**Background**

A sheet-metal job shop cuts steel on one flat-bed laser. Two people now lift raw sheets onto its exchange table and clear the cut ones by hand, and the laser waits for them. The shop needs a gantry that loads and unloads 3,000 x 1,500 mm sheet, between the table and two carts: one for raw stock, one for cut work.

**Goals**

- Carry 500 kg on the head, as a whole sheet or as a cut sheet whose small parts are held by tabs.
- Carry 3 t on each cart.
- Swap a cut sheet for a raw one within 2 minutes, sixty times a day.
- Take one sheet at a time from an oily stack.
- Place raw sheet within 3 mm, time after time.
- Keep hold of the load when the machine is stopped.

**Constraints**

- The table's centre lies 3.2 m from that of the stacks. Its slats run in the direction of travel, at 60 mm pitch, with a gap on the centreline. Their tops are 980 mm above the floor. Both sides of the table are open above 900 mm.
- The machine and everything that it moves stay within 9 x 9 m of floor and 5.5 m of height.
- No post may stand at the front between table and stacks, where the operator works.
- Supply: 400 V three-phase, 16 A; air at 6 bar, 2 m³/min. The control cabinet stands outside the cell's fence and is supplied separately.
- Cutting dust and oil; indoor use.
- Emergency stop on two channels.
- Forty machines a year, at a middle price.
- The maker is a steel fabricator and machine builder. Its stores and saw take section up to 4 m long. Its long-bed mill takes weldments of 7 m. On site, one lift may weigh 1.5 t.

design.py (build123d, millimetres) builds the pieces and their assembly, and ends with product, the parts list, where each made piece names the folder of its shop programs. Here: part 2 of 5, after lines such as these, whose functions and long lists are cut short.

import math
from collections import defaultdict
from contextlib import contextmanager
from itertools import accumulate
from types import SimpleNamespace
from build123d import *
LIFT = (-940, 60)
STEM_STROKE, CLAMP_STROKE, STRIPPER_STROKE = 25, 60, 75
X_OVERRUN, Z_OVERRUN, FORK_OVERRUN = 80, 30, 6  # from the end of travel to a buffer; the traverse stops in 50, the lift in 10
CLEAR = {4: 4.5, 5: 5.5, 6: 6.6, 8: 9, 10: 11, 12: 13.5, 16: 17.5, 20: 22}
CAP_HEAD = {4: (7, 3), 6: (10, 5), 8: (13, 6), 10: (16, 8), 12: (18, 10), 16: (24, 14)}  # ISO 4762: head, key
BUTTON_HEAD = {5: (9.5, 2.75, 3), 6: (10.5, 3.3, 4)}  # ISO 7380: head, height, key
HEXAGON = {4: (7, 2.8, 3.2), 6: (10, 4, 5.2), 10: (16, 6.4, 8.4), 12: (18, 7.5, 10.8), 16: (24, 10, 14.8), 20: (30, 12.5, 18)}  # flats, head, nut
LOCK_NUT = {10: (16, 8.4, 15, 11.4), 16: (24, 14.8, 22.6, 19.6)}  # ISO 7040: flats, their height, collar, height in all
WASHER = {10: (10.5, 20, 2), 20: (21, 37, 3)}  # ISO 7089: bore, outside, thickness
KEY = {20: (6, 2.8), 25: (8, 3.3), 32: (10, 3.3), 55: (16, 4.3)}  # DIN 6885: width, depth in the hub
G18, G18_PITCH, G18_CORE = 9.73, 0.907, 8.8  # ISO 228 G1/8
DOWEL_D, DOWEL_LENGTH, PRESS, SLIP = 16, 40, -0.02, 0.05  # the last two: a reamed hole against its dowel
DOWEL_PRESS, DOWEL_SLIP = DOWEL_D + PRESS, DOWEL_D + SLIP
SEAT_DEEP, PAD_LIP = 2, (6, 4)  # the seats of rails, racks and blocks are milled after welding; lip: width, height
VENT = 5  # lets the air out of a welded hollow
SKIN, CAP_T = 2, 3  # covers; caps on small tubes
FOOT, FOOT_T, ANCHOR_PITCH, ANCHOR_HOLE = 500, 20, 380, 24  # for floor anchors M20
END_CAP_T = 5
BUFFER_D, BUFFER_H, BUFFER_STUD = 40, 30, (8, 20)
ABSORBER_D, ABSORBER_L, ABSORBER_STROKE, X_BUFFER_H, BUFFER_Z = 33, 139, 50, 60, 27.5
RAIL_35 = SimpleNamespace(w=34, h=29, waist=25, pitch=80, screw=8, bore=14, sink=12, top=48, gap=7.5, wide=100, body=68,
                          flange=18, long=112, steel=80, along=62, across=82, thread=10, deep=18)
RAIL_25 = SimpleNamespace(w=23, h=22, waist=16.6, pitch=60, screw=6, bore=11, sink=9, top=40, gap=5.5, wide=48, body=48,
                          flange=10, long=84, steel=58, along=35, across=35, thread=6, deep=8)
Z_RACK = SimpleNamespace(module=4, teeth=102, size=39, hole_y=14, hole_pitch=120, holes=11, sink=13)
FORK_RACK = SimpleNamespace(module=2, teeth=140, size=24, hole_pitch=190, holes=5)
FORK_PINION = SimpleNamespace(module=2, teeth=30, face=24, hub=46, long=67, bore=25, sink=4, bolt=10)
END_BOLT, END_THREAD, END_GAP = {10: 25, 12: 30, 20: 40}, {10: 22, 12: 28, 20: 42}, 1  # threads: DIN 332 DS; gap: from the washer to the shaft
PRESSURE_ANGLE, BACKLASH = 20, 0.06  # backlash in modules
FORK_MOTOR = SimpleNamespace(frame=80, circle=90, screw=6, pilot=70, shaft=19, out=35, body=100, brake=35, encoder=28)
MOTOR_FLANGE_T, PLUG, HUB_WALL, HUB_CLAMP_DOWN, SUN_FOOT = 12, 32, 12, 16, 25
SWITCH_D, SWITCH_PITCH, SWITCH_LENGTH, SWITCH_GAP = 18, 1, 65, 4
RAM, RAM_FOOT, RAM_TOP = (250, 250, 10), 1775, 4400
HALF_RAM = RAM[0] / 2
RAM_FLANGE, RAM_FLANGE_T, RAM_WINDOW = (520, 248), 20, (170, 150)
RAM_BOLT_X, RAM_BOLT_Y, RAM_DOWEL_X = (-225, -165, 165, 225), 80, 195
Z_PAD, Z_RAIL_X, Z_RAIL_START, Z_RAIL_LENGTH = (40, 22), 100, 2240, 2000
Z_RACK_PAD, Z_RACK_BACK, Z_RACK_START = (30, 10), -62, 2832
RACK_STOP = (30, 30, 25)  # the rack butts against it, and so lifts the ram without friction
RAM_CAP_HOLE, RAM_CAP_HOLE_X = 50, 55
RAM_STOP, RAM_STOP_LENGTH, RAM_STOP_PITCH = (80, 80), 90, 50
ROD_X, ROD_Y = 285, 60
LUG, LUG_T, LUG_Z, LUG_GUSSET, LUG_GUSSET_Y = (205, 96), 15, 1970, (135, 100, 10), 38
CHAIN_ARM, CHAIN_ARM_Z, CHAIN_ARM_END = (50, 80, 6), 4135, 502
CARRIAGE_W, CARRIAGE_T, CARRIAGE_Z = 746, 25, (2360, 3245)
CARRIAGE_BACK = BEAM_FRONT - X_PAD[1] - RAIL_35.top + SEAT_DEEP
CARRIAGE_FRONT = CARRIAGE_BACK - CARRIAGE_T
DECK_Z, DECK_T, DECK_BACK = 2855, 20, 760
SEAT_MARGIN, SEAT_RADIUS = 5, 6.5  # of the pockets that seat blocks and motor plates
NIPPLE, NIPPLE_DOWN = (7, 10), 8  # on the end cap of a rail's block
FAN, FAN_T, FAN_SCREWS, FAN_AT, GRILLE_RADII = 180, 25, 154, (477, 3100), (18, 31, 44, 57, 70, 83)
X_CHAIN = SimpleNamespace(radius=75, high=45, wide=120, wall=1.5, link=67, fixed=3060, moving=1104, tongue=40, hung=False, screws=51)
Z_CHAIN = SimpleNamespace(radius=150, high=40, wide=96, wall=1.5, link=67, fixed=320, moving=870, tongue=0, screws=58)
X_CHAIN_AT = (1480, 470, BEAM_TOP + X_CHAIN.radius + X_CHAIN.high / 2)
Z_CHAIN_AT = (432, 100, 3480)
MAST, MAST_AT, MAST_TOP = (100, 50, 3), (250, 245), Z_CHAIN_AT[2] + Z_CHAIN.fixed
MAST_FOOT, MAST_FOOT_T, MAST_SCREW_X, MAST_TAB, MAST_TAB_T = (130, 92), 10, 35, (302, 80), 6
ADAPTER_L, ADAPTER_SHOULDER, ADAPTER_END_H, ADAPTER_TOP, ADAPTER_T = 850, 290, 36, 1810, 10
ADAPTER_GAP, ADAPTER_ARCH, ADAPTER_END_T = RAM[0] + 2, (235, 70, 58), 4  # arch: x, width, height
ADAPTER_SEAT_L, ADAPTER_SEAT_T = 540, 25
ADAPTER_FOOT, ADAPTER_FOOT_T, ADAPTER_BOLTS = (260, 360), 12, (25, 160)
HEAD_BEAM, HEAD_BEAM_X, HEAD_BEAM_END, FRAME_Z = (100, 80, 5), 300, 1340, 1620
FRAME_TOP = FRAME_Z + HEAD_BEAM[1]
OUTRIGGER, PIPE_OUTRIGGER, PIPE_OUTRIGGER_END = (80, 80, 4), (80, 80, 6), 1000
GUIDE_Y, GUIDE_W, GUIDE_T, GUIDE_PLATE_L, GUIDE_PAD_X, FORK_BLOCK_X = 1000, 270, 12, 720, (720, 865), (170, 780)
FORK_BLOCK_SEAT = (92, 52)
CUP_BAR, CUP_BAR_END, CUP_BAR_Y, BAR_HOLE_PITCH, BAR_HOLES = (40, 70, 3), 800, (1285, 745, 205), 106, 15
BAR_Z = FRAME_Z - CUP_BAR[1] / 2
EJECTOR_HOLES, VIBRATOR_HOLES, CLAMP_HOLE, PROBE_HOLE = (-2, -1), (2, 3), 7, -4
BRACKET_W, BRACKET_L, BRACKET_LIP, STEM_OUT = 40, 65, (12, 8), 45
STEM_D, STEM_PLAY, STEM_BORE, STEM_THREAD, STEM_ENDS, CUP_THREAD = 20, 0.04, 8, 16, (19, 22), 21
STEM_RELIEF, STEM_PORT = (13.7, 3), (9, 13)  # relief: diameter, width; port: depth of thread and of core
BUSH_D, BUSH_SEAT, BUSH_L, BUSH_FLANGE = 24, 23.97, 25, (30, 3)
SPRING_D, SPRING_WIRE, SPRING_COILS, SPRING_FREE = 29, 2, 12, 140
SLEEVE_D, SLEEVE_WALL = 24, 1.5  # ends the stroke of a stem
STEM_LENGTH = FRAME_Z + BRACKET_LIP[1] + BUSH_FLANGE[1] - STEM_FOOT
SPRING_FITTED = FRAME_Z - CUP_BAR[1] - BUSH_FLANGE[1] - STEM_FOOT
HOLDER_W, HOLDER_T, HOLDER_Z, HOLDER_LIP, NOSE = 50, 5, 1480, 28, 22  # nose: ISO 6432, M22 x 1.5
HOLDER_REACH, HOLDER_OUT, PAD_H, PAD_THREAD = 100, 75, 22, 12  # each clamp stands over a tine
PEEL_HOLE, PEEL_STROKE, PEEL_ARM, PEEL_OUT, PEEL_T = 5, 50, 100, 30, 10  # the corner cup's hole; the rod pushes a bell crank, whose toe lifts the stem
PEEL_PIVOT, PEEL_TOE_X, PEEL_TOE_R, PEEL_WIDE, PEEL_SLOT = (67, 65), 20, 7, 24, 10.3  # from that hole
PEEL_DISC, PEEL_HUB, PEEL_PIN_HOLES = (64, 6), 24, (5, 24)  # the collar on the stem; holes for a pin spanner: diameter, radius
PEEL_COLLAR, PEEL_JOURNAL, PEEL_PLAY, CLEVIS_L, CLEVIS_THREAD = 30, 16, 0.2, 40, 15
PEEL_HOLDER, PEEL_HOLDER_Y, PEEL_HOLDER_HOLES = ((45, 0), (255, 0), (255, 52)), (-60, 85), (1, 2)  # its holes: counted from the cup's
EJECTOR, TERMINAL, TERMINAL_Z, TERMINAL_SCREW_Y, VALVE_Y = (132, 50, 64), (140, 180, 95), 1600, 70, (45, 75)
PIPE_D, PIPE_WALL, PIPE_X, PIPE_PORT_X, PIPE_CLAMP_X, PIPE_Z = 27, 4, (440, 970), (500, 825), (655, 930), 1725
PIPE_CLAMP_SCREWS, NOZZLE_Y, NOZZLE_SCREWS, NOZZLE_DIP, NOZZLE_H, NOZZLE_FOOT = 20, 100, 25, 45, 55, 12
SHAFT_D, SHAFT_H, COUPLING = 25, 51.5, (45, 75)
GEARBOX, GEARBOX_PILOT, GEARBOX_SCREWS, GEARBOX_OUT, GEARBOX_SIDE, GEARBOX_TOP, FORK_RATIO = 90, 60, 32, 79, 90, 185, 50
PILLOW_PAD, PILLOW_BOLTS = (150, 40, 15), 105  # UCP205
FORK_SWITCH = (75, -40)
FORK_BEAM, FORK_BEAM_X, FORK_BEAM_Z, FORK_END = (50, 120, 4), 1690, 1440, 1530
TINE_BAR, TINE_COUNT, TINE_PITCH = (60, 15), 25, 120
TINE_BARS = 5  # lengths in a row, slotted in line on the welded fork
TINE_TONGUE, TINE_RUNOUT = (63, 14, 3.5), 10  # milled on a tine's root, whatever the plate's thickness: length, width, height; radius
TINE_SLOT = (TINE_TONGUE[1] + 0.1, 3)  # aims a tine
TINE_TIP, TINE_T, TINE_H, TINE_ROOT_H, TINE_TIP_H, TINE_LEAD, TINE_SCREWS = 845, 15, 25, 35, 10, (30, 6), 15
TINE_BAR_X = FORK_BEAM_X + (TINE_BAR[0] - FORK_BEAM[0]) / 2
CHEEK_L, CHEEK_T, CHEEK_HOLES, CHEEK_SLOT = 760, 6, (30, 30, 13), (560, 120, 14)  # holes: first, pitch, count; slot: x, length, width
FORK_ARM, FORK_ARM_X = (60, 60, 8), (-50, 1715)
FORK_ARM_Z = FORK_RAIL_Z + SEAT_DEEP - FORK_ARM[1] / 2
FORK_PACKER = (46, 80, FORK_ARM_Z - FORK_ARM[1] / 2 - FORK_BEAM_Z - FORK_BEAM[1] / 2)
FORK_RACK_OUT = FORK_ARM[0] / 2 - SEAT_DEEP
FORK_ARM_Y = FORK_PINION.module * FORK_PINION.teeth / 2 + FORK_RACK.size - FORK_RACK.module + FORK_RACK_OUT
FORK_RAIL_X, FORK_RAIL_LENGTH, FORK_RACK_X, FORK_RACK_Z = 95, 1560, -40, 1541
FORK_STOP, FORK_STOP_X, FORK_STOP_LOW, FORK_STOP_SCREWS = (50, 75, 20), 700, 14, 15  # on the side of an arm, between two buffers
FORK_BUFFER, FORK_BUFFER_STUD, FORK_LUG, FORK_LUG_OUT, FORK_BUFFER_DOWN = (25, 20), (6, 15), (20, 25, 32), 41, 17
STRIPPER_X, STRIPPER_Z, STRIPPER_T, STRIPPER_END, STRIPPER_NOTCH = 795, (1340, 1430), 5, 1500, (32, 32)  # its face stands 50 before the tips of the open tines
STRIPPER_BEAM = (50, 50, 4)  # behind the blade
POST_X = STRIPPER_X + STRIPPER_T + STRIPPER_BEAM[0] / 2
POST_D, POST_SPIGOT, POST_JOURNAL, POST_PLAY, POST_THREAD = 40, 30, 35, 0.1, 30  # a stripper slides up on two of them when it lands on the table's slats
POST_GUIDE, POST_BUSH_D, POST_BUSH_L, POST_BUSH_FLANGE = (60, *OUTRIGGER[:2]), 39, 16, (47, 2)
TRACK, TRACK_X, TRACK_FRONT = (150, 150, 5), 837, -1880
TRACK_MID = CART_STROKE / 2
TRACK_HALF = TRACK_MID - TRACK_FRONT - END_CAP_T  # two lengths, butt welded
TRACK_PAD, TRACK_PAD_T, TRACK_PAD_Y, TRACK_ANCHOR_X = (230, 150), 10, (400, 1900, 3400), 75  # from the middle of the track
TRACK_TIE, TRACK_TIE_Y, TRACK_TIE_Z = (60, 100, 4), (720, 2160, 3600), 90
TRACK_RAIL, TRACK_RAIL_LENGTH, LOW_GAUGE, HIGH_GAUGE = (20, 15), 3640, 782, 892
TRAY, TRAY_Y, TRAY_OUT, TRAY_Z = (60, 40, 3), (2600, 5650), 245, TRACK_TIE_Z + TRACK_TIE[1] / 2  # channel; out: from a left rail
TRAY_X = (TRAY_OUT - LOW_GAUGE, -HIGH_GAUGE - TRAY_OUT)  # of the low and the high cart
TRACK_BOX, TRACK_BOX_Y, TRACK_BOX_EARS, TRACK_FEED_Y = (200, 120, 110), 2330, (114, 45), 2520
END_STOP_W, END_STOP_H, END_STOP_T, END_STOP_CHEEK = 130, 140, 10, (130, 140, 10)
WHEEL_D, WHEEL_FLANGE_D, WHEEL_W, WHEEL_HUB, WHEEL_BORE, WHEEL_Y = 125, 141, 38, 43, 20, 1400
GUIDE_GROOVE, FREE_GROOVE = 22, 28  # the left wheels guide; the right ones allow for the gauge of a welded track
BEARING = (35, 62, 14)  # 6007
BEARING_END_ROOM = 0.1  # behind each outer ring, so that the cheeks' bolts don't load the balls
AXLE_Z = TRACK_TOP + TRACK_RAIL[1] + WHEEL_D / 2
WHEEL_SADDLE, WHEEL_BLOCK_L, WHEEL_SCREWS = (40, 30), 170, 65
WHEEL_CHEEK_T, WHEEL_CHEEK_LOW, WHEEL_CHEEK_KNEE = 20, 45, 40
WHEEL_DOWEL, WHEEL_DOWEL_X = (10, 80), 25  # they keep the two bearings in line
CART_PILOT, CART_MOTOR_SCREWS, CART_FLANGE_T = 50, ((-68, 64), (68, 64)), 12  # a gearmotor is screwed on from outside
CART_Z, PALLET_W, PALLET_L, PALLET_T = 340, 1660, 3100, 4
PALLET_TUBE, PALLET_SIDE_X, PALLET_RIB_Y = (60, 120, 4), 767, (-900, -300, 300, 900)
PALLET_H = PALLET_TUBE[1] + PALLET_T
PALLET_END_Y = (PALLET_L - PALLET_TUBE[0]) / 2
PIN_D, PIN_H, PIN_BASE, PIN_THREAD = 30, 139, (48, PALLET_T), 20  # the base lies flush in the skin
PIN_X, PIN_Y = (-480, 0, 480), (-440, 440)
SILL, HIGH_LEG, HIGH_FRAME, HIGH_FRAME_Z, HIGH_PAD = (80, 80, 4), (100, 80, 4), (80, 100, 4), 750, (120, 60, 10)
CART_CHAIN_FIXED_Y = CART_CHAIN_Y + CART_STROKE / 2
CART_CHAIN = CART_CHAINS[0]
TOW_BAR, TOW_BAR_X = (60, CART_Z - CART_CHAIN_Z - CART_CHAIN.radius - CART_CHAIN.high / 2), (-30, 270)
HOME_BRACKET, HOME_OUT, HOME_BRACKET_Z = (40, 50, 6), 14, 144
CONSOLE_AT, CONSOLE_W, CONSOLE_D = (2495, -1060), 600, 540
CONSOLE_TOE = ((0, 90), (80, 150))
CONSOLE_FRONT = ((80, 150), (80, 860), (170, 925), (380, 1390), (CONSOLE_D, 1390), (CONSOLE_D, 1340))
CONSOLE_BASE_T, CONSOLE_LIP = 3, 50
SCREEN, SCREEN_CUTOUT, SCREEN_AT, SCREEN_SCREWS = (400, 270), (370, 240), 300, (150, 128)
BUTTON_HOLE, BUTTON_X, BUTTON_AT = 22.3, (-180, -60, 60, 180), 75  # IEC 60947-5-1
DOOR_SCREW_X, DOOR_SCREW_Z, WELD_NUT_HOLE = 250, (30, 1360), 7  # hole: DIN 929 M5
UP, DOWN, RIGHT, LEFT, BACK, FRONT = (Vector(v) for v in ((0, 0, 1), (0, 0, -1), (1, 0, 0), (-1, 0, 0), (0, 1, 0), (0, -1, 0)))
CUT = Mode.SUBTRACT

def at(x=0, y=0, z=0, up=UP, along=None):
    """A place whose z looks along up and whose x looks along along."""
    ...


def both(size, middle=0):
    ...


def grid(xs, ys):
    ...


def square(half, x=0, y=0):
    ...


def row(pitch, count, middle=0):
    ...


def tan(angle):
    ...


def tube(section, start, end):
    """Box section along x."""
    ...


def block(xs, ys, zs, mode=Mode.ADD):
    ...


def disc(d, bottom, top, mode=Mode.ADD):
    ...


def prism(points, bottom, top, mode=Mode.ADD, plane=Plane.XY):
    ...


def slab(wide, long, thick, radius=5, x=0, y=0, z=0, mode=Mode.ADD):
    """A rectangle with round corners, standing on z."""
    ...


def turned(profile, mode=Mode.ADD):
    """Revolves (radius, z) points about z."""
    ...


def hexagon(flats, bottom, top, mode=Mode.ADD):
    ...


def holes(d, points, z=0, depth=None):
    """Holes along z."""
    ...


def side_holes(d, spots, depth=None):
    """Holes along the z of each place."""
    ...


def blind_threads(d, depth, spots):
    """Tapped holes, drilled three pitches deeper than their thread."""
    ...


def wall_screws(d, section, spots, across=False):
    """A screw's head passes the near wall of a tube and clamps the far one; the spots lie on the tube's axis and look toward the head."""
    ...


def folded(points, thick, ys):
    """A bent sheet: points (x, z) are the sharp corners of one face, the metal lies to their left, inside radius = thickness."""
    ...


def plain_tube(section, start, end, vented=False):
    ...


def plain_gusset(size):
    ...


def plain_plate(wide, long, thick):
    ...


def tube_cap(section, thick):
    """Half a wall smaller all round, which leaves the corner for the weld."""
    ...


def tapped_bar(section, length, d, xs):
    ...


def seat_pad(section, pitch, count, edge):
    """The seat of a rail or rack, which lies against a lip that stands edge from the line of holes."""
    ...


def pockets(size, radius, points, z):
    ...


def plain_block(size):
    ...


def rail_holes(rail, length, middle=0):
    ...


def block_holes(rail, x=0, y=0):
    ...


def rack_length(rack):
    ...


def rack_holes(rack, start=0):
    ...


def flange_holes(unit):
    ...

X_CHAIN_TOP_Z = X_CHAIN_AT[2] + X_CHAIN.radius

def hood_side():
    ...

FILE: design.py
def make_hood_right():
    with BuildPart() as side:
        hood_side()
        block(both(X_CHAIN.wide / 2 + 12, X_CHAIN_AT[1]), (DECK_Z, X_CHAIN_TOP_Z + 30), (0, SKIN), CUT)
        with BuildSketch():
            with Locations(FAN_AT):
                for radius in reversed(GRILLE_RADII):
                    Circle(radius + 4)
                    Circle(radius - 4, mode=CUT)
                Rectangle(2 * FAN, 6, mode=CUT)
                Rectangle(6, 2 * FAN, mode=CUT)
        extrude(amount=SKIN, mode=CUT)
        holes(CLEAR[4], square(FAN_SCREWS / 2, *FAN_AT))
    return side.part


def make_mast():  # cable duct up to the lift carrier
    return plain_tube(MAST, CARRIAGE_Z[1] + MAST_FOOT_T, MAST_TOP)


def make_mast_foot():
    with BuildPart() as foot:
        slab(*MAST_FOOT, MAST_FOOT_T, y=CARRIAGE_FRONT + MAST_FOOT[1] / 2 - MAST_AT[1])
        slab(MAST[0] - 10, MAST[1] - 10, MAST_FOOT_T, mode=CUT)
        holes(CLEAR[10], grid(both(MAST_SCREW_X), [CARRIAGE_BACK - CARRIAGE_T / 2 - MAST_AT[1]]))
    return foot.part


def make_mast_tab():
    with BuildPart() as tab:
        slab(*MAST_TAB, MAST_TAB_T, x=(MAST_TAB[0] - MAST[0]) / 2)
        holes(6, grid(both(Z_CHAIN.screws, Z_CHAIN_AT[0] - MAST_AT[0]), [0]))
    return tab.part


# ---------------------------------------------------------------- ram

RAM_BOLTS = grid(RAM_BOLT_X, both(RAM_BOLT_Y))
RAM_STOP_Z = (CARRIAGE_Z[0] - BUFFER_H - Z_OVERRUN - LIFT[1] - RAM_STOP[1] / 2, CARRIAGE_Z[1] + BUFFER_H + Z_OVERRUN - LIFT[0] + RAM_STOP[1] / 2)
Z_CHAIN_NEAR_Y = Z_CHAIN_AT[1] - Z_CHAIN.radius
RAM_CAP_HOLES = grid(both(RAM_CAP_HOLE_X), [Z_CHAIN_NEAR_Y])


def make_ram():  # its x is the height above the floor
    with BuildPart() as ram:
        tube(RAM, RAM_FOOT, RAM_TOP)
        holes(10, [p for z in RAM_STOP_Z for p in square(RAM_STOP_PITCH / 2, z)], HALF_RAM, RAM[2] + 1)
    return ram.part


def make_ram_cap():
    with BuildPart() as cap:
        add(tube_cap(RAM, END_CAP_T))
        holes(RAM_CAP_HOLE, RAM_CAP_HOLES)
    return cap.part


def ram_joint_plate(long, wide, thick, bolt, dowel):
    with BuildPart() as plate:
        slab(long, wide, thick, 3)
        slab(*RAM_WINDOW, thick, 20, mode=CUT)
        holes(bolt, RAM_BOLTS)
        holes(dowel, grid(both(RAM_DOWEL_X), [0]))
    return plate.part


def make_ram_flange():
    return ram_joint_plate(*RAM_FLANGE, RAM_FLANGE_T, CLEAR[16], DOWEL_SLIP)


def make_lift_pad():
    return seat_pad(Z_PAD, RAIL_35.pitch, round(Z_RAIL_LENGTH / RAIL_35.pitch), RAIL_35.w / 2)


def make_lift_rack_pad():
    with BuildPart() as pad:
        add(seat_pad(Z_RACK_PAD, Z_RACK.hole_pitch, Z_RACK.holes, Z_RACK.hole_y))
        block(both(round(rack_length(Z_RACK)) / 2), both(Z_RACK.size), both(Z_RACK.size), Mode.INTERSECT)  # ends with the rack, at its stop
    return pad.part


def make_rack_stop():
    return plain_block(RACK_STOP)


def make_ram_stop():
    with BuildPart() as stop:
        block(both(RAM_STOP[0] / 2), both(RAM_STOP[1] / 2), (0, RAM_STOP_LENGTH))
        holes(CLEAR[10], square(RAM_STOP_PITCH / 2))
    return stop.part


def make_rod_lug():
    with BuildPart() as lug:
        block((HALF_RAM - ROD_X, HALF_RAM - ROD_X + LUG[0]), both(LUG[1] / 2), (0, LUG_T))
        fillet(lug.edges().filter_by(Axis.Z).group_by(Axis.X)[-1], 15)
        holes(CLEAR[20], [(0, 0)])
    return lug.part


def make_lug_gusset():
    return plain_gusset(LUG_GUSSET)


def make_carrier_arm():
    with BuildPart() as arm:
        tube(CHAIN_ARM, HALF_RAM, CHAIN_ARM_END)
        side_holes(6, [at(x, CHAIN_ARM[0] / 2, 0, BACK) for x in both(Z_CHAIN.screws, Z_CHAIN_AT[0])], CHAIN_ARM[2] + 1)
    return arm.part


def make_carrier_arm_cap():
    return tube_cap(CHAIN_ARM, CAP_T)


# ---------------------------------------------------------------- head

ADAPTER_Z = FRAME_TOP + ADAPTER_FOOT_T
ADAPTER_H = ADAPTER_TOP - ADAPTER_Z
ADAPTER_END = ((ADAPTER_L / 2, 0), (ADAPTER_L / 2, ADAPTER_END_H), (ADAPTER_SHOULDER, ADAPTER_H))
ADAPTER_BOLT_GRID = grid(both(ADAPTER_BOLTS[0]), both(ADAPTER_BOLTS[1]))
HEAD_SIDE = HEAD_BEAM_X + HEAD_BEAM[0] / 2
TERMINAL_SCREW_Z = FRAME_Z + HEAD_BEAM[1] / 2
HOLDER = ((HOLDER_REACH, HOLDER_Z - BAR_Z - HOLDER_T), (0, HOLDER_Z - BAR_Z - HOLDER_T), (0, CUP_BAR[1] / 2), (-HOLDER_LIP, CUP_BAR[1] / 2))
STRIPPER_BEAM_Z = STRIPPER_Z[1] - STRIPPER_BEAM[1] / 2
POST_FOOT = STRIPPER_Z[1] - STRIPPER_BEAM[1] + STRIPPER_BEAM[2]
POST_STEPS = (STRIPPER_Z[1] + 1 - POST_FOOT, FRAME_Z - POST_BUSH_FLANGE[1] - STRIPPER_STROKE - POST_FOOT)  # the upper one ends the stroke
POST_LENGTH = FRAME_TOP + POST_BUSH_FLANGE[1] - POST_FOOT
POST_BUSH_SEAT = POST_BUSH_D - 0.03
GUIDE_OUTRIGGER_END = POST_X - POST_GUIDE[0] / 2
GUIDE_PLATE_SEATS = [(s * FORK_BLOCK_X[0], -s * FORK_ARM_Y) for s in (1, -1)]
GUIDE_PAD_SEATS = [(FORK_BLOCK_X[1], -FORK_ARM_Y)]
PEEL_DISC_Z = FRAME_Z + BRACKET_LIP[1] + BUSH_FLANGE[1] + STEM_ENDS[1] - PEEL_DISC[1]
PEEL_LEAN = math.degrees(math.atan(PEEL_STROKE / 2 / PEEL_ARM))  # of the crank's long arm, to each side of plumb
GEARBOX_SEAT = GEARBOX_PILOT + 1  # the pinion is centred between its racks before the screws are tightened
TINE_Y = row(TINE_PITCH, TINE_COUNT)
TINE_BAR_L = TINE_PITCH * TINE_COUNT / TINE_BARS
TINE_BAR_SLOTS = row(TINE_PITCH, TINE_COUNT // TINE_BARS)
FORK_RAIL_MID = FORK_RAIL_X + FORK_RAIL_LENGTH / 2


def make_adapter_cheek():
    with BuildPart() as cheek:
        prism([*ADAPTER_END, *[(-x, z) for x, z in reversed(ADAPTER_END)]], -ADAPTER_T / 2, ADAPTER_T / 2)
        block(both(ADAPTER_GAP / 2), (RAM_FOOT - ADAPTER_Z, ADAPTER_H), both(ADAPTER_T), CUT)
        with BuildSketch():
            with Locations(*grid(both(ADAPTER_ARCH[0]), [0])):
                SlotOverall(2 * ADAPTER_ARCH[2], ADAPTER_ARCH[1], rotation=90)
        extrude(amount=ADAPTER_T, both=True, mode=CUT)
    return cheek.part


def make_adapter_seat():
    return ram_joint_plate(ADAPTER_SEAT_L, ADAPTER_GAP, ADAPTER_SEAT_T, 16, DOWEL_PRESS)


def make_adapter_end():
    with BuildPart() as end:
        folded(ADAPTER_END, ADAPTER_END_T, both(ADAPTER_GAP / 2))
    return end.part


def make_adapter_foot():
    with BuildPart() as foot:
        slab(*ADAPTER_FOOT, ADAPTER_FOOT_T)
        holes(12, ADAPTER_BOLT_GRID)
    return foot.part


def make_head_beam():
    with BuildPart() as beam:
        tube(HEAD_BEAM, -HEAD_BEAM_END, HEAD_BEAM_END)
        wall_screws(12, HEAD_BEAM, [at(y, x, 0, DOWN) for x, y in ADAPTER_BOLT_GRID])
        wall_screws(8, HEAD_BEAM, [at(y, 0, 0, FRONT) for y in both(TERMINAL_SCREW_Y)], across=True)
    return beam.part


def make_head_beam_cap():
    return tube_cap(HEAD_BEAM, CAP_T)


def make_guide_outrigger():
    return plain_tube(OUTRIGGER, HEAD_SIDE, GUIDE_OUTRIGGER_END, vented=True)


def make_pipe_outrigger():
    with BuildPart() as arm:
        tube(PIPE_OUTRIGGER, HEAD_SIDE, PIPE_OUTRIGGER_END)
        holes(6, grid(PIPE_CLAMP_X, both(PIPE_CLAMP_SCREWS)), PIPE_OUTRIGGER[1] / 2, PIPE_OUTRIGGER[2] + 1)
    return arm.part


def make_outrigger_cap():
    return tube_cap(OUTRIGGER, CAP_T)


def make_guide_plate():  # carries a gearbox and the inner block of each fork
    with BuildPart() as plate:
        slab(GUIDE_PLATE_L, GUIDE_W, GUIDE_T)
        pockets(FORK_BLOCK_SEAT, SEAT_RADIUS, GUIDE_PLATE_SEATS, 0)
        holes(CLEAR[RAIL_25.thread], [p for seat in GUIDE_PLATE_SEATS for p in block_holes(RAIL_25, *seat)])
        holes(GEARBOX_SEAT, [(0, 0)])
        holes(CLEAR[8], square(GEARBOX_SCREWS))
        holes(SWITCH_D, grid(both(FORK_SWITCH[0]), [FORK_SWITCH[1]]))
    return plate.part


def make_guide_pad():
    with BuildPart() as pad:
        slab(GUIDE_PAD_X[1] - GUIDE_PAD_X[0], GUIDE_W, GUIDE_T, x=sum(GUIDE_PAD_X) / 2)
        pockets(FORK_BLOCK_SEAT, SEAT_RADIUS, GUIDE_PAD_SEATS, 0)
        holes(CLEAR[RAIL_25.thread], block_holes(RAIL_25, *GUIDE_PAD_SEATS[0]))
        holes(POST_BUSH_FLANGE[0] + 3, [(POST_X, 0)])
    return pad.part


def make_fork_lug():  # carries a buffer
    with BuildPart() as lug:
        add(plain_block(FORK_LUG))
        side_holes(FORK_BUFFER_STUD[0], [at(z=FORK_BUFFER_DOWN, up=RIGHT)])
    return lug.part


def make_stripper_guide():  # closes the end of an outrigger
    with BuildPart() as guide:
        add(plain_block(POST_GUIDE))
        holes(POST_BUSH_SEAT, [(0, 0)])
    return guide.part


def make_cup_bar():
    with BuildPart() as bar:
        tube(CUP_BAR, -CUP_BAR_END, CUP_BAR_END)
        wall_screws(10, CUP_BAR, [at(k * BAR_HOLE_PITCH, up=FRONT if k in EJECTOR_HOLES else BACK) for k in row(1, BAR_HOLES)], across=True)
    return bar.part


def make_cup_bar_cap():
    return tube_cap(CUP_BAR, CAP_T)


def make_bearing_pad():
    return tapped_bar(PILLOW_PAD[1:], PILLOW_PAD[0], 10, both(PILLOW_BOLTS / 2))


BRACKET_SECTION = ((0, -CUP_BAR[1] / 2), (0, CUP_BAR[1] / 2), (BRACKET_LIP[0], CUP_BAR[1] / 2), (BRACKET_LIP[0], CUP_BAR[1] / 2 + BRACKET_LIP[1]),
                   (-BRACKET_L, CUP_BAR[1] / 2 + BRACKET_LIP[1]), (-BRACKET_L, -CUP_BAR[1] / 2))


def make_cup_bracket():  # the lip lies on the bar and keeps it upright
    with BuildPart() as bracket:
        prism(BRACKET_SECTION, -BRACKET_W / 2, BRACKET_W / 2, plane=Plane.YZ)
        holes(BUSH_SEAT, [(0, -STEM_OUT)])
        blind_threads(10, 22, [at(up=BACK)])
    return bracket.part


def make_cup_stem():  # hollow: the vacuum passes through it
    shank, thread, bore = (STEM_D - STEM_PLAY) / 2, STEM_THREAD / 2, STEM_BORE / 2
    low, top = -STEM_ENDS[0], STEM_LENGTH + STEM_ENDS[1]
    with BuildPart() as stem:
        turned([(bore, low), (thread - 1, low), (thread, low + 1), (thread, 0), (shank - 0.5, 0), (shank, 0.5), (shank, STEM_LENGTH - 0.5),
                (shank - 0.5, STEM_LENGTH), (thread, STEM_LENGTH), (thread, top - 1), (thread - 1, top), (bore, top)])
        for z in (-STEM_RELIEF[1], STEM_LENGTH):
            turned([(STEM_RELIEF[0] / 2, z), (thread, z), (thread, z + STEM_RELIEF[1]), (STEM_RELIEF[0] / 2, z + STEM_RELIEF[1])], CUT)
        disc(G18, top - STEM_PORT[0], top, CUT)
        disc(G18_CORE, top - STEM_PORT[1], top, CUT)
    return stem.part


def make_cup_spring():
    with BuildPart() as spring:
        disc(SPRING_D, 0, SPRING_FITTED)
        disc(SPRING_D - 2 * SPRING_WIRE, 0, SPRING_FITTED, CUT)
    return spring.part


def make_stem_sleeve():
    with BuildPart() as sleeve:
        disc(SLEEVE_D, 0, SPRING_FITTED - STEM_STROKE)
        holes(SLEEVE_D - 2 * SLEEVE_WALL, [(0, 0)])
    return sleeve.part


def make_peel_collar():  # the nut of the corner cup's stem
    with BuildPart() as collar:
        disc(PEEL_HUB, 0, STEM_ENDS[1])
        disc(PEEL_DISC[0], STEM_ENDS[1] - PEEL_DISC[1], STEM_ENDS[1])
        holes(STEM_THREAD, [(0, 0)])
        holes(PEEL_PIN_HOLES[0], grid([0], both(PEEL_PIN_HOLES[1])))
    return collar.part


def make_peel_lever():  # its toe lifts the corner cup straight up, which parts the top sheet from the stack
    x, y = PEEL_TOE_X - PEEL_PIVOT[0], PEEL_DISC_Z - PEEL_TOE_R - BAR_Z - PEEL_PIVOT[1]
    half, long, clear = PEEL_WIDE / 2, PEEL_ARM + 18, PEEL_DISC[0] / 2 + 4 - PEEL_PIVOT[0]
    with BuildPart() as lever:
        with BuildSketch():
            Circle(half + 1)
            with Locations((x, y)):
                Circle(PEEL_TOE_R)
            Polygon((x, y - PEEL_TOE_R), (0, y - PEEL_TOE_R), (0, half), (clear, y + PEEL_TOE_R - 2), (x, y + PEEL_TOE_R - 2), align=None)
            with Locations(Rot(0, 0, PEEL_LEAN) * Pos(0, -long / 2)):
                Rectangle(PEEL_WIDE, long)
            with Locations(Rot(0, 0, PEEL_LEAN) * Pos(0, -long)):
                SlotOverall(50, PEEL_SLOT, rotation=90, mode=CUT)
        extrude(amount=PEEL_T / 2, both=True)
        holes(PEEL_JOURNAL, [(0, 0)])
    return lever.part


PEEL_PIN_L = PEEL_OUT - HOLDER_T + PEEL_T / 2 + PEEL_PLAY


def make_peel_pin():
    shoulder, journal = PEEL_PIN_L - PEEL_T - 2 * PEEL_PLAY, PEEL_JOURNAL / 2 - 0.04
    with BuildPart() as pin:
        turned([(0, 0), (PEEL_COLLAR / 2, 0), (PEEL_COLLAR / 2, shoulder), (journal, shoulder), (journal, PEEL_PIN_L - 0.5), (journal - 0.5, PEEL_PIN_L), (0, PEEL_PIN_L)])
        holes(10.5, [(0, 0)])
    return pin.part


def make_peel_holder():  # its y is upright
    with BuildPart() as holder:
        folded(PEEL_HOLDER, HOLDER_T, PEEL_HOLDER_Y)
        holes(CLEAR[10], [(k * BAR_HOLE_PITCH, 0) for k in PEEL_HOLDER_HOLES])
        holes(10.5, [PEEL_PIVOT])
        side_holes(NOSE + 0.5, [at(0, PEEL_PIVOT[1] - PEEL_ARM, PEEL_OUT, RIGHT)])
    return holder.part


def make_clamp_holder():  # its x points away from the bar
    with BuildPart() as holder:
        folded(HOLDER[::-1], HOLDER_T, both(HOLDER_W / 2))
        side_holes(CLEAR[10], [at(up=RIGHT)], 2 * HOLDER_T)
        holes(NOSE + 0.5, [(HOLDER_OUT, 0)])
    return holder.part


def make_blow_pipe():
    with BuildPart() as pipe:
        with BuildSketch(Plane.YZ.offset(PIPE_X[0])):
            Circle(PIPE_D / 2)
            Circle(PIPE_D / 2 - PIPE_WALL, mode=CUT)
        extrude(amount=PIPE_X[1] - PIPE_X[0])
        holes(G18, grid(PIPE_PORT_X, [0]), PIPE_D / 2, PIPE_D / 2)
    return pipe.part


def make_pipe_cap():
    with BuildPart() as cap:
        disc(PIPE_D - PIPE_WALL, 0, CAP_T)
    return cap.part


def make_line_shaft():
    with BuildPart() as shaft:
        disc(SHAFT_D, *both(GUIDE_Y - GEARBOX_SIDE - 1))
    return shaft.part


def make_stripper():  # holds the cut work back while the tines draw out; its y is the height above the floor
    with BuildPart() as stripper:
        block(both(STRIPPER_END), STRIPPER_Z, (0, STRIPPER_T))
        with Locations(*[(y, STRIPPER_Z[0]) for y in TINE_Y]):
            Box(STRIPPER_NOTCH[0], 2 * STRIPPER_NOTCH[1], 4 * STRIPPER_T, mode=CUT)
    return stripper.part


def make_stripper_beam():  # a post passes its top wall and is screwed to the bottom one
    half, wall = STRIPPER_BEAM[1] / 2, STRIPPER_BEAM[2] + 1
    with BuildPart() as beam:
        tube(STRIPPER_BEAM, *both(STRIPPER_END - CAP_T))
        holes(POST_SPIGOT + 0.2, grid(both(GUIDE_Y), [0]), half, wall)
        holes(CLEAR[12], grid(both(GUIDE_Y), [0]), -half, wall)
        holes(6, grid(both(NOZZLE_SCREWS, NOZZLE_Y), [0]), half, wall)
    return beam.part


def make_stripper_cap():
    return tube_cap(STRIPPER_BEAM, CAP_T)


def make_stripper_post():
    (low, high), spigot, journal = POST_STEPS, POST_SPIGOT / 2, (POST_JOURNAL - POST_PLAY) / 2
    with BuildPart() as post:
        turned([(0, 0), (spigot - 1, 0), (spigot, 1), (spigot, low), (POST_D / 2, low), (POST_D / 2, high), (journal, high),
                (journal, POST_LENGTH - 1), (journal - 1, POST_LENGTH), (0, POST_LENGTH)])
        blind_threads(12, POST_THREAD, [at(up=DOWN), at(z=POST_LENGTH)])
    return post.part


def make_fork_beam():
    return plain_tube(FORK_BEAM, -FORK_END, FORK_END)


def make_tine_bar():
    with BuildPart() as bar:
        block(both(TINE_BAR_L / 2), both(TINE_BAR[0] / 2), (0, TINE_BAR[1]))
        with Locations(*grid(TINE_BAR_SLOTS, [0])):
            Box(TINE_SLOT[0], 2 * TINE_BAR[0], 2 * TINE_SLOT[1], mode=CUT)
        holes(8, grid(TINE_BAR_SLOTS, both(TINE_SCREWS)))
    return bar.part


def make_fork_cheek():  # closes the beam's end and keeps the work on the tines
    first, pitch, count = CHEEK_HOLES
    with BuildPart() as cheek:
        slab(CHEEK_L, FORK_BEAM[1], CHEEK_T, x=CHEEK_L / 2, z=-CHEEK_T / 2)
        holes(12, [(first + pitch * k, -25) for k in range(count)])
        holes(VENT, [(CHEEK_L - FORK_BEAM[0] / 2, -40)])
        with BuildSketch():
            with Locations((CHEEK_SLOT[0], 10)):
                SlotOverall(*CHEEK_SLOT[1:])
        extrude(amount=CHEEK_T, both=True, mode=CUT)
    return cheek.part


def make_fork_packer():
    return plain_plate(*FORK_PACKER)

def make_fork_arm():
    top, side, wall, rack = FORK_ARM[1] / 2, FORK_ARM[0] / 2, FORK_ARM[2] + 1, FORK_RACK_Z - FORK_ARM_Z
    with BuildPart() as arm:
        tube(FORK_ARM, *FORK_ARM_X)
        block(FORK_ARM_X, (-RAIL_25.w / 2, side), (top - SEAT_DEEP, top), CUT)  # the seats of rail and rack, each with its shoulder
        block(FORK_ARM_X, (FORK_RACK_OUT, side), (rack, top), CUT)
        holes(RAIL_25.screw, grid(rail_holes(RAIL_25, FORK_RAIL_LENGTH, FORK_RAIL_MID), [0]), top, wall)
        side_holes(8, [at(x, -side, 0, FRONT) for x in both(FORK_STOP_SCREWS, FORK_STOP_X)], wall)
        wall_screws(8, FORK_ARM, [at(x, 0, rack + FORK_RACK.size / 2, FRONT) for x in rack_holes(FORK_RACK, FORK_RACK_X)], across=True)
    return arm.part


def make_fork_stop():  # its y is upright
    with BuildPart() as stop:
        block(both(FORK_STOP[0] / 2), (-FORK_STOP_LOW, FORK_STOP[1] - FORK_STOP_LOW), (0, FORK_STOP[2]))
        holes(CLEAR[8], grid(both(FORK_STOP_SCREWS), [0]))
    return stop.part


def make_fork_arm_cap():
    return tube_cap(FORK_ARM, CAP_T)


def make_tine():  # its y is upright, with 0 on the edge that carries the work
    root, tip = TINE_BAR[0] / 2, TINE_TIP - TINE_BAR_X
    long, wide, high = TINE_TONGUE
    with BuildPart() as tine:
        prism([(root, 0), (tip + TINE_LEAD[0], 0), (tip, -TINE_LEAD[1]), (tip, -TINE_TIP_H), (-5 * root, -TINE_H), (-2 * root, -TINE_ROOT_H), (root, -TINE_ROOT_H)],
              -TINE_T / 2, TINE_T / 2)
        with BuildSketch(Plane.XZ) as rebates:
            with Locations(*grid([root], both(wide / 2 + TINE_T))):
                RectangleRounded(2 * (long + TINE_RUNOUT), 2 * TINE_T, TINE_RUNOUT)
        extrude(rebates.sketch, high, dir=FRONT, mode=CUT)
        side_holes(CLEAR[8], [at(x, up=BACK) for x in both(TINE_SCREWS)])
    return tine.part


# ---------------------------------------------------------------- track and carts

PALLET_PINS = [*grid(PIN_X, [-PALLET_END_Y]), *grid([-PALLET_SIDE_X], PIN_Y)]
PALLET_SKIN = ((PALLET_W / 2, 0), (PALLET_W / 2, PALLET_H), (-PALLET_W / 2, PALLET_H), (-PALLET_W / 2, 0))
PALLET_INSIDE = PALLET_END_Y - PALLET_TUBE[0] / 2
END_STOP_BUFFERS = grid(both(END_STOP_W / 2 - 25), [END_STOP_H / 2])
BEARING_SEAT, BEARING_SEAT_DEEP = BEARING[1] - 0.02, BEARING[2] + BEARING_END_ROOM  # N7
WHEEL_SCREW_UP = CART_Z - WHEEL_SADDLE[1] / 2 - AXLE_Z
WHEEL_DOWELS = grid(both(WHEEL_DOWEL_X), [WHEEL_SCREW_UP])
TRACK_BOX_SCREWS = grid(both(TRACK_BOX_EARS[0]), both(TRACK_BOX_EARS[1]))
WHEEL_CHEEK = ((-WHEEL_CHEEK_LOW, -WHEEL_CHEEK_LOW), (WHEEL_CHEEK_LOW, -WHEEL_CHEEK_LOW), (WHEEL_BLOCK_L / 2, WHEEL_CHEEK_KNEE),
               (WHEEL_BLOCK_L / 2, CART_Z - AXLE_Z), (-WHEEL_BLOCK_L / 2, CART_Z - AXLE_Z), (-WHEEL_BLOCK_L / 2, WHEEL_CHEEK_KNEE))


def make_track_beam():
    return plain_tube(TRACK, 0, TRACK_HALF, vented=True)


def make_track_feed_beam():  # the rear left length: it carries the track's box, and the low cart's cables pass through it
    with BuildPart() as beam:
        add(make_track_beam())
        side_holes(RAM_CAP_HOLE, [at(TRACK_FEED_Y - TRACK_MID, up=BACK)])
        side_holes(6, [at(TRACK_BOX_Y - TRACK_MID + y, TRACK[0] / 2, z, BACK) for y, z in TRACK_BOX_SCREWS], TRACK[2] + 1)
    return beam.part


def make_track_cap():
    return tube_cap(TRACK, END_CAP_T)


def make_track_tie():
    return plain_tube(TRACK_TIE, *both(TRACK_X - TRACK[0] / 2), vented=True)


def make_cable_tray():  # the trough of a cart's energy chain
    wide, high, wall = TRAY
    with BuildPart() as tray:
        block(TRAY_Y, both(wide / 2), (0, high))
        block(TRAY_Y, both(wide / 2 - wall), (wall, high), CUT)
        holes(CLEAR[6], grid([CART_CHAIN_FIXED_Y], both(CART_CHAIN.screws)))
    return tray.part


def make_tray_arm():  # carries the high cart's trough outside the track
    return plain_tube(TRACK_TIE, TRAY_X[1] - TRAY[0] / 2, -TRACK_X - TRACK[0] / 2)


def make_tow_bar():  # holds the moving end of a cart's energy chain
    with BuildPart() as bar:
        block(TOW_BAR_X, both(TOW_BAR[0] / 2), (0, TOW_BAR[1]))
        holes(6, grid(both(CART_CHAIN.screws), [0]))
    return bar.part


def make_switch_bracket():  # its x points away from the track's beam
    with BuildPart() as bracket:
        block((0, HOME_BRACKET[0]), both(HOME_BRACKET[1] / 2), (0, HOME_BRACKET[2]))
        holes(SWITCH_D, [(HOME_OUT, 0)])
    return bracket.part


def make_track_pad():
    with BuildPart() as pad:
        slab(*TRACK_PAD, TRACK_PAD_T)
        holes(ANCHOR_HOLE, [(TRACK_ANCHOR_X, 0)])
    return pad.part


def make_track_rail():
    with BuildPart() as rail:
        block((0, TRACK_RAIL_LENGTH), both(TRACK_RAIL[0] / 2), (0, TRACK_RAIL[1]))
    return rail.part


def make_end_stop():
    with BuildPart() as stop:
        block(both(END_STOP_W / 2), (0, END_STOP_H), (0, END_STOP_T))
        holes(8, END_STOP_BUFFERS)
    return stop.part


def make_end_stop_cheek():
    foot, rise, thick = END_STOP_CHEEK
    with BuildPart() as cheek:
        prism([(0, 0), (foot, 0), (foot, 0.7 * rise), (foot - 0.3 * rise, rise), (0, rise)], -thick / 2, thick / 2)
    return cheek.part


def make_pallet_side():
    with BuildPart() as side:
        tube(PALLET_TUBE, -PALLET_INSIDE, PALLET_INSIDE)
        wall_screws(12, PALLET_TUBE, [at(y, up=DOWN) for y in PIN_Y])
    return side.part


def make_pallet_end():
    with BuildPart() as end:
        tube(PALLET_TUBE, *both(PALLET_W / 2 - 2 * PALLET_T))
        wall_screws(12, PALLET_TUBE, [at(x, up=DOWN) for x in PIN_X])
    return end.part


def make_pallet_rib():
    return plain_tube(PALLET_TUBE, *both(PALLET_SIDE_X - PALLET_TUBE[0] / 2), vented=True)


def make_pallet_skin():
    with BuildPart() as skin:
        folded(PALLET_SKIN, PALLET_T, both(PALLET_L / 2))
        holes(PIN_BASE[0] + 1, PALLET_PINS)
    return skin.part


def make_stack_pin():
    base = PIN_BASE[0] / 2
    with BuildPart() as pin:
        turned([(0, 0), (base, 0), (base, PIN_BASE[1]), (PIN_D / 2, PIN_BASE[1]), (PIN_D / 2, PIN_H - 3), (PIN_D / 2 - 3, PIN_H), (0, PIN_H)])
        blind_threads(12, PIN_THREAD, [at(up=DOWN)])
    return pin.part


def make_sill():
    return plain_tube(SILL, *both(PALLET_L / 2 - CAP_T), vented=True)


def make_high_leg():
    return plain_tube(HIGH_LEG, CART_Z + SILL[1], HIGH_FRAME_Z, vented=True)


def make_high_side():
    return plain_tube(HIGH_FRAME, *both(PALLET_L / 2 - CAP_T), vented=True)


def make_high_side_cap():
    return tube_cap(HIGH_FRAME, CAP_T)


def make_high_cross():
    return plain_tube(HIGH_FRAME, *both(HIGH_GAUGE - HIGH_FRAME[0] / 2), vented=True)


def make_pallet_pad():
    return plain_plate(*HIGH_PAD)


def make_wheel_saddle():
    with BuildPart() as saddle:
        block(both(WHEEL_BLOCK_L / 2), both(WHEEL_SADDLE[1] / 2), both(WHEEL_SADDLE[0] / 2))
        holes(12.5, grid(both(WHEEL_SCREWS), [0]))
        holes(WHEEL_DOWEL[0] + PRESS, grid(both(WHEEL_DOWEL_X), [0]))
    return saddle.part


def make_wheel_cheek():  # z = 0 is the face toward the wheel
    with BuildPart() as cheek:
        prism(WHEEL_CHEEK, 0, WHEEL_CHEEK_T)
        holes(CART_PILOT + 0.05, [(0, 0)])
        turned([(0, 0), (BEARING_SEAT / 2 + 0.5, 0), (BEARING_SEAT / 2, 0.5), (BEARING_SEAT / 2, BEARING_SEAT_DEEP), (0, BEARING_SEAT_DEEP)], CUT)
        holes(10, CART_MOTOR_SCREWS)
        holes(WHEEL_DOWEL[0] + SLIP, WHEEL_DOWELS)
        holes(12.5, [(-WHEEL_SCREWS, WHEEL_SCREW_UP)])
        holes(12, [(WHEEL_SCREWS, WHEEL_SCREW_UP)])
    return cheek.part


def wheel_profile(groove):
    """Half of it, from the tread out to the bore."""
    inner, journal, end = WHEEL_SADDLE[0] / 2, BEARING[0] / 2 + 0.005, WHEEL_SADDLE[0] / 2 + BEARING[2]
    bore, rim, side = WHEEL_BORE / 2 + 0.01, WHEEL_FLANGE_D / 2, WHEEL_W / 2
    return [(WHEEL_D / 2, groove / 2), (rim, groove / 2), (rim, side - 1), (rim - 1, side), (WHEEL_HUB / 2, side), (WHEEL_HUB / 2, inner),
            (journal, inner), (journal, end - 1), (journal - 1, end), (bore + 0.5, end), (bore, end - 0.5)]


def flanged_wheel(groove):
    half = wheel_profile(groove)
    wide, deep = KEY[WHEEL_BORE]
    with BuildPart() as wheel:
        turned([*half, *[(r, -z) for r, z in reversed(half)]])
        block((0, WHEEL_BORE / 2 + deep), both(wide / 2), both(WHEEL_W), CUT)
    return wheel.part


def make_guide_wheel():
    return flanged_wheel(GUIDE_GROOVE)


def make_free_wheel():
    return flanged_wheel(FREE_GROOVE)


# ---------------------------------------------------------------- console

def panel_place(x, up_the_slope):
    """A place on the sloping panel, looking out; the folded pieces' x runs back and their y to the left."""
    (y0, z0), (y1, z1) = CONSOLE_FRONT[2:4]
    slope = Vector(y1 - y0, 0, z1 - z0).normalized()
    return at(*(Vector(y0, -x, z0) + slope * up_the_slope), up=FRONT.cross(slope), along=FRONT)


CONSOLE_INSIDE = both(CONSOLE_W / 2 - SKIN)
CONSOLE_BASE = ((0, CONSOLE_TOE[0][1]), (0, 0), (CONSOLE_D, 0), (CONSOLE_D, CONSOLE_LIP))
CONSOLE_ANCHORS = grid((140, CONSOLE_D - 100), both(220))
CONSOLE_SOCKET_Z = 200
SCREEN_HOLES = grid(both(SCREEN_SCREWS[0]), both(SCREEN_SCREWS[1]))


def make_console_front():
    with BuildPart() as front:
        folded(CONSOLE_FRONT[::-1], SKIN, CONSOLE_INSIDE)
        with Locations(panel_place(0, SCREEN_AT)):
            Box(*SCREEN_CUTOUT, 10, mode=CUT)
        side_holes(BUTTON_HOLE, [panel_place(x, BUTTON_AT) for x in BUTTON_X], 10)
        side_holes(CLEAR[4], [panel_place(x, SCREEN_AT + y) for x, y in SCREEN_HOLES], 10)
        side_holes(WELD_NUT_HOLE, [at(CONSOLE_D, y, DOOR_SCREW_Z[1], RIGHT) for y in both(DOOR_SCREW_X)], 10)
    return front.part


def make_console_base():
    with BuildPart() as base:
        folded(CONSOLE_BASE, CONSOLE_BASE_T, CONSOLE_INSIDE)
        side_holes(WELD_NUT_HOLE, [at(CONSOLE_D, y, DOOR_SCREW_Z[0], RIGHT) for y in both(DOOR_SCREW_X)], 10)
        holes(14, CONSOLE_ANCHORS, depth=10)
    return base.part


def make_console_toe():
    with BuildPart() as toe:
        block((0, math.dist(*CONSOLE_TOE)), CONSOLE_INSIDE, (0, SKIN))
    return toe.part


def make_console_side():
    with BuildPart() as side:
        prism([(0, 0), *CONSOLE_TOE, *CONSOLE_FRONT[1:-1], (CONSOLE_D, 0)], 0, SKIN)
    return side.part


def make_console_door():
    with BuildPart() as door:
        slab(CONSOLE_W - 4, DOOR_SCREW_Z[1] - DOOR_SCREW_Z[0] + 40, SKIN, y=sum(DOOR_SCREW_Z) / 2)
        holes(CLEAR[5], grid(both(DOOR_SCREW_X), DOOR_SCREW_Z))
        holes(32.5, [(0, CONSOLE_SOCKET_Z)])
    return door.part


# ---------------------------------------------------------------- bought: fasteners

def shank(d, length):
    turned([(0, 0), (d / 2, 0), (d / 2, 0.6 - length), (d / 2 - 0.6, -length), (0, -length)])


def make_cap_screw(d, length):
    head, key = CAP_HEAD[d]
    with BuildPart() as screw:
        shank(d, length)
        disc(head, 0, d)
        hexagon(key, 0.45 * d, d, CUT)
    return screw.part


def make_button_screw(d, length):
    head, high, key = BUTTON_HEAD[d]
    with BuildPart() as screw:
        shank(d, length)
        turned([(0, 0), (head / 2, 0), (head / 2, 0.15 * high), (0.42 * head, 0.55 * high), (0.25 * head, high), (0, high)])
        hexagon(key, 0.35 * high, high, CUT)
    return screw.part


def make_set_screw(d, length):
    with BuildPart() as screw:
        shank(d, length)
        hexagon(d / 2, -d / 2, 0, CUT)
    return screw.part


def make_bolt(d, length):
    with BuildPart() as bolt:
        shank(d, length)
        hexagon(HEXAGON[d][0], 0, HEXAGON[d][1])
    return bolt.part


def make_nut(d, flats=None, high=None):
    with BuildPart() as nut:
        hexagon(flats or HEXAGON[d][0], 0, high or HEXAGON[d][2])
        holes(d, [(0, 0)])
    return nut.part


def make_lock_nut(d):
    flats, body, collar, high = LOCK_NUT[d]
    with BuildPart() as nut:
        hexagon(flats, 0, body)
        turned([(0, body), (collar / 2, body), (collar / 2, high - 0.1 * d), (collar / 2 - 0.1 * d, high), (0, high)])  # round the nylon ring
        holes(d, [(0, 0)])
    return nut.part


def make_weld_nut():  # DIN 929: its pilot centres it in the sheet
    with BuildPart() as nut:
        hexagon(10, 0, 4)
        disc(WELD_NUT_HOLE - 0.05, -0.7, 0)
        holes(5, [(0, 0)])
    return nut.part


def make_washer(d):
    bore, outside, thick = WASHER[d]
    with BuildPart() as washer:
        disc(outside, 0, thick)
        holes(bore, [(0, 0)])
    return washer.part


def make_dowel(d, length):
    with BuildPart() as dowel:
        disc(d, 0, length)
        chamfer(dowel.edges().filter_by(GeomType.CIRCLE), d / 10)
    return dowel.part


def make_buffer(d, high, stud):
    with BuildPart() as buffer:
        disc(d, 0, high)
        fillet(buffer.edges().group_by(Axis.Z)[-1], d / 10)
        shank(*stud)
    return buffer.part


def make_absorber():  # its lock nut stands on z = 0
    nose = X_BUFFER_H - ABSORBER_STROKE
    with BuildPart() as absorber:
        disc(ABSORBER_D, nose - ABSORBER_L, nose)
        hexagon(38, 0, 6.5)
        disc(10, nose, X_BUFFER_H)
        disc(25, X_BUFFER_H - 10, X_BUFFER_H)
    return absorber.part


# ---------------------------------------------------------------- bought: guides and drives

def rail_section(rail, length, play, mode=Mode.ADD):
    w, n, h = rail.w / 2 + play, rail.waist / 2 + play, rail.h
    half = [(w, -play), (w, 0.45 * h), (n, 0.58 * h), (n, 0.68 * h), (w, 0.8 * h), (w, 0.95 * h + play), (w - 0.05 * h, h + play)]
    prism([*half, *[(-y, z) for y, z in reversed(half)]], -length / 2, length / 2, mode, Plane.YZ)


def make_rail(rail, length):
    with BuildPart() as bar:
        rail_section(rail, length, 0)
        with Locations(*[(x, 0, rail.h) for x in rail_holes(rail, length)]):
            CounterBoreHole(rail.screw / 2 + 0.5, rail.bore / 2, rail.sink)
    return bar.part


def make_rail_block(rail):
    with BuildPart() as runner:
        block(both(rail.steel / 2), both(rail.body / 2), (rail.gap, rail.top))
        block(both(rail.steel / 2), both(rail.wide / 2), (rail.top - rail.flange, rail.top))
        block(both(rail.long / 2), both(rail.body / 2 - 1), (rail.gap, rail.top - 2))  # end caps with their wipers
        with Locations(at(rail.long / 2, 0, rail.top - NIPPLE_DOWN, RIGHT)):
            disc(NIPPLE[0], 0, NIPPLE[1])  # for grease
        rail_section(rail, rail.long, 0.15, CUT)
        holes(rail.thread, block_holes(rail), rail.top, rail.deep)
    return runner.part


def make_rack(rack):
    """Back on y = 0, teeth toward +y, half a gap at each end."""
    pitch, root = rack.module * math.pi, rack.size - 2.25 * rack.module
    half = pitch / 4 - BACKLASH * rack.module / 2
    top, foot = half - rack.module * tan(PRESSURE_ANGLE), half + 1.25 * rack.module * tan(PRESSURE_ANGLE)
    teeth = [((k + 0.5) * pitch + dx, y) for k in range(rack.teeth) for dx, y in ((-foot, root), (-top, rack.size), (top, rack.size), (foot, root))]
    end = rack_length(rack) - 0.1
    with BuildPart() as bar:
        prism([(0.1, 0), (end, 0), (end, root), *reversed(teeth), (0.1, root)], 0, rack.size)
        if rack is FORK_RACK:
            side_holes(8, [at(x, 0, rack.size / 2, FRONT) for x in rack_holes(rack)], 16)
        else:
            with Locations(*[(x, rack.hole_y, rack.size) for x in rack_holes(rack)]):
                CounterBoreHole(CLEAR[8] / 2, 7, rack.sink)
    return bar.part


def octagon(flats, bottom, top):
    with BuildSketch(Plane.XY.offset(bottom)) as outline:
        RegularPolygon(flats / 2, 8, major_radius=False, rotation=22.5)
    extrude(outline.sketch, top - bottom)


def motor_plugs(motor):
    """Heights of the power and the encoder plug."""
    return motor.body - 25, motor.body + motor.brake + motor.encoder / 2


def motor_plug(motor, z):
    block(both(PLUG / 2 + 4), (motor.frame / 4, motor.frame / 2 + PLUG), both(13, z))


def make_stator(motor):  # flange on z = 0, plugs on +y
    with BuildPart() as stator:
        slab(motor.frame, motor.frame, MOTOR_FLANGE_T)
        octagon(motor.frame - 2, MOTOR_FLANGE_T, motor.body)
        disc(motor.pilot, -3, 0)
        motor_plug(motor, motor_plugs(motor)[0])
        disc(0.55 * motor.frame + 1, 20, motor.body - 15, CUT)
        disc(motor.shaft + 0.05, -3, motor.body, CUT)
        holes(CLEAR[motor.screw], flange_holes(motor), MOTOR_FLANGE_T / 2, MOTOR_FLANGE_T / 2)
    return stator.part


def make_rotor(motor):
    with BuildPart() as rotor:
        disc(motor.shaft, -motor.out, motor.body + motor.brake + 10)
        disc(0.55 * motor.frame, 20.1, motor.body - 15.1)
        disc(0.6 * motor.frame, *both(3, motor.body + motor.brake / 2))
    return rotor.part


def make_brake(motor):  # spring applied, released by 24 V
    with BuildPart() as brake:
        octagon(motor.frame - 2, motor.body, motor.body + motor.brake)
        disc(0.6 * motor.frame + 2, *both(3.2, motor.body + motor.brake / 2), CUT)
        holes(motor.shaft + 1, [(0, 0)])
    return brake.part


def make_encoder(motor):
    foot = motor.body + motor.brake
    with BuildPart() as encoder:
        disc(0.8 * motor.frame, foot, foot + motor.encoder)
        fillet(encoder.edges().group_by(Axis.Z)[-1], 5)
        motor_plug(motor, motor_plugs(motor)[1])
        disc(motor.shaft + 1, foot, foot + 12, CUT)
    return encoder.part


def hub_clamp(motor, top):
    """The place of the screw that draws the input hub shut."""
    return at((motor.shaft + HUB_WALL) / 2, -4, top - HUB_CLAMP_DOWN, FRONT)


def motor_flange(motor, top, thick):
    slab(motor.frame, motor.frame, thick, z=top - thick)
    disc(motor.pilot + 0.05, top - 4, top, CUT)
    disc(motor.shaft + 2 * HUB_WALL + 10, top - 30, top, CUT)
    with Locations(hub_clamp(motor, top)):
        disc(12, 0, motor.frame, CUT)  # for the key
    holes(motor.screw, flange_holes(motor), top, 2 * motor.screw)


def keyed_shaft(d, bottom, top, key_top):
    wide, deep = KEY[d]
    disc(d, bottom, top)
    block((0, d / 2 + deep - 0.3), both(wide / 2 - 0.01), (bottom + 2, key_top))


def shaft_tip(gear, out):
    return gear.sink + END_GAP - out


def pinion_shaft(gear, out, pilot, top):
    """An output shaft with its key, its shoulder and its tapped end; the pinion's far face lies out below z = 0."""
    tip, shoulder = shaft_tip(gear, out), gear.long - out
    keyed_shaft(gear.bore, tip, top, shoulder - 2)
    disc(gear.bore + 8, shoulder, -pilot - 0.5)
    disc(gear.bolt, tip, tip + END_THREAD[gear.bolt], CUT)


def reducer_split(reducer):
    return reducer.long - reducer.motor.out - 25


def make_reducer_case(reducer):  # output face on z = 0
    with BuildPart() as case:
        slab(reducer.frame, reducer.frame, 30, 10)
        disc(reducer.frame - 4, 30, reducer.long)
        disc(reducer.pilot, -6, 0)
        motor_flange(reducer.motor, reducer.long, 35)
        disc(0.7 * reducer.frame + 1, 10, reducer_split(reducer) + 0.5, CUT)
        disc(reducer.motor.shaft + 2 * HUB_WALL + 0.05, 10, reducer.long, CUT)
        disc(reducer.pinion.bore + 0.05, -6, 10, CUT)
        holes(reducer.screw, flange_holes(reducer), 0, 2 * reducer.screw)
    return case.part


def make_reducer_output(reducer):  # planet carrier and keyed shaft
    with BuildPart() as output:
        pinion_shaft(reducer.pinion, reducer.out, 6, 11)
        disc(0.7 * reducer.frame, 10.1, reducer_split(reducer))
        disc(reducer.motor.shaft + 0.6, SUN_FOOT - 0.6, reducer_split(reducer), CUT)
    return output.part


def input_hub(motor, bottom, top):
    """The clamp hub that takes the motor's shaft."""
    with BuildPart() as hub:
        disc(motor.shaft + 2 * HUB_WALL, bottom, top - 6)
        disc(motor.shaft, top - motor.out - 2, top, CUT)
        block((0, motor.shaft + HUB_WALL), both(0.75), (top - 30, top), CUT)
        with Locations(hub_clamp(motor, top)):
            disc(11, 0, motor.shaft, CUT)
            disc(CLEAR[6], -4, 0, CUT)
            disc(6, -motor.shaft - HUB_WALL, 0, CUT)
    return hub.part


def make_reducer_input(reducer):  # its sun shaft reaches into the planet carrier
    with BuildPart() as sun:
        add(input_hub(reducer.motor, reducer_split(reducer) + 0.6, reducer.long))
        disc(reducer.motor.shaft, SUN_FOOT, reducer_split(reducer) + 0.6)
    return sun.part


GEARBOX_SPLIT = GEARBOX_TOP - FORK_MOTOR.out - 25


def make_gearbox_case(driven):  # side shaft on +y; the driven one has the planetary stages on top
    with BuildPart() as case:
        slab(GEARBOX, GEARBOX, 2 * SHAFT_H, 8)
        disc(GEARBOX_PILOT, -5, 0)
        if driven:
            disc(FORK_MOTOR.frame - 4, 2 * SHAFT_H, GEARBOX_TOP)
            motor_flange(FORK_MOTOR, GEARBOX_TOP, 20)
            disc(FORK_MOTOR.shaft + 2 * HUB_WALL + 0.05, SHAFT_H, GEARBOX_TOP, CUT)
        disc(60, 15, 2 * SHAFT_H - 15, CUT)
        disc(SHAFT_D + 0.05, -5, 2 * SHAFT_H - 5, CUT)
        side_holes(SHAFT_D + 0.05, [at(0, GEARBOX / 2, SHAFT_H, BACK)], GEARBOX / 2)
        holes(8, square(GEARBOX_SCREWS), 0, 14)
    return case.part


def make_gearbox_output(driven):
    with BuildPart() as output:
        pinion_shaft(FORK_PINION, GEARBOX_OUT, 5, GEARBOX_SPLIT if driven else 2 * SHAFT_H - 5.1)
        turned([(0, 15.1), (28, 15.1), (28, 21), (14, SHAFT_H - 13.5), (0, SHAFT_H - 13.5)])  # bevel wheel
    return output.part


def make_gearbox_side():  # its z runs out of the case
    with BuildPart() as shaft:
        disc(SHAFT_D, SHAFT_D / 2 + 1, GEARBOX_SIDE)
    return shaft.part


def make_gearbox_input():
    return input_hub(FORK_MOTOR, GEARBOX_SPLIT + 0.6, GEARBOX_TOP)
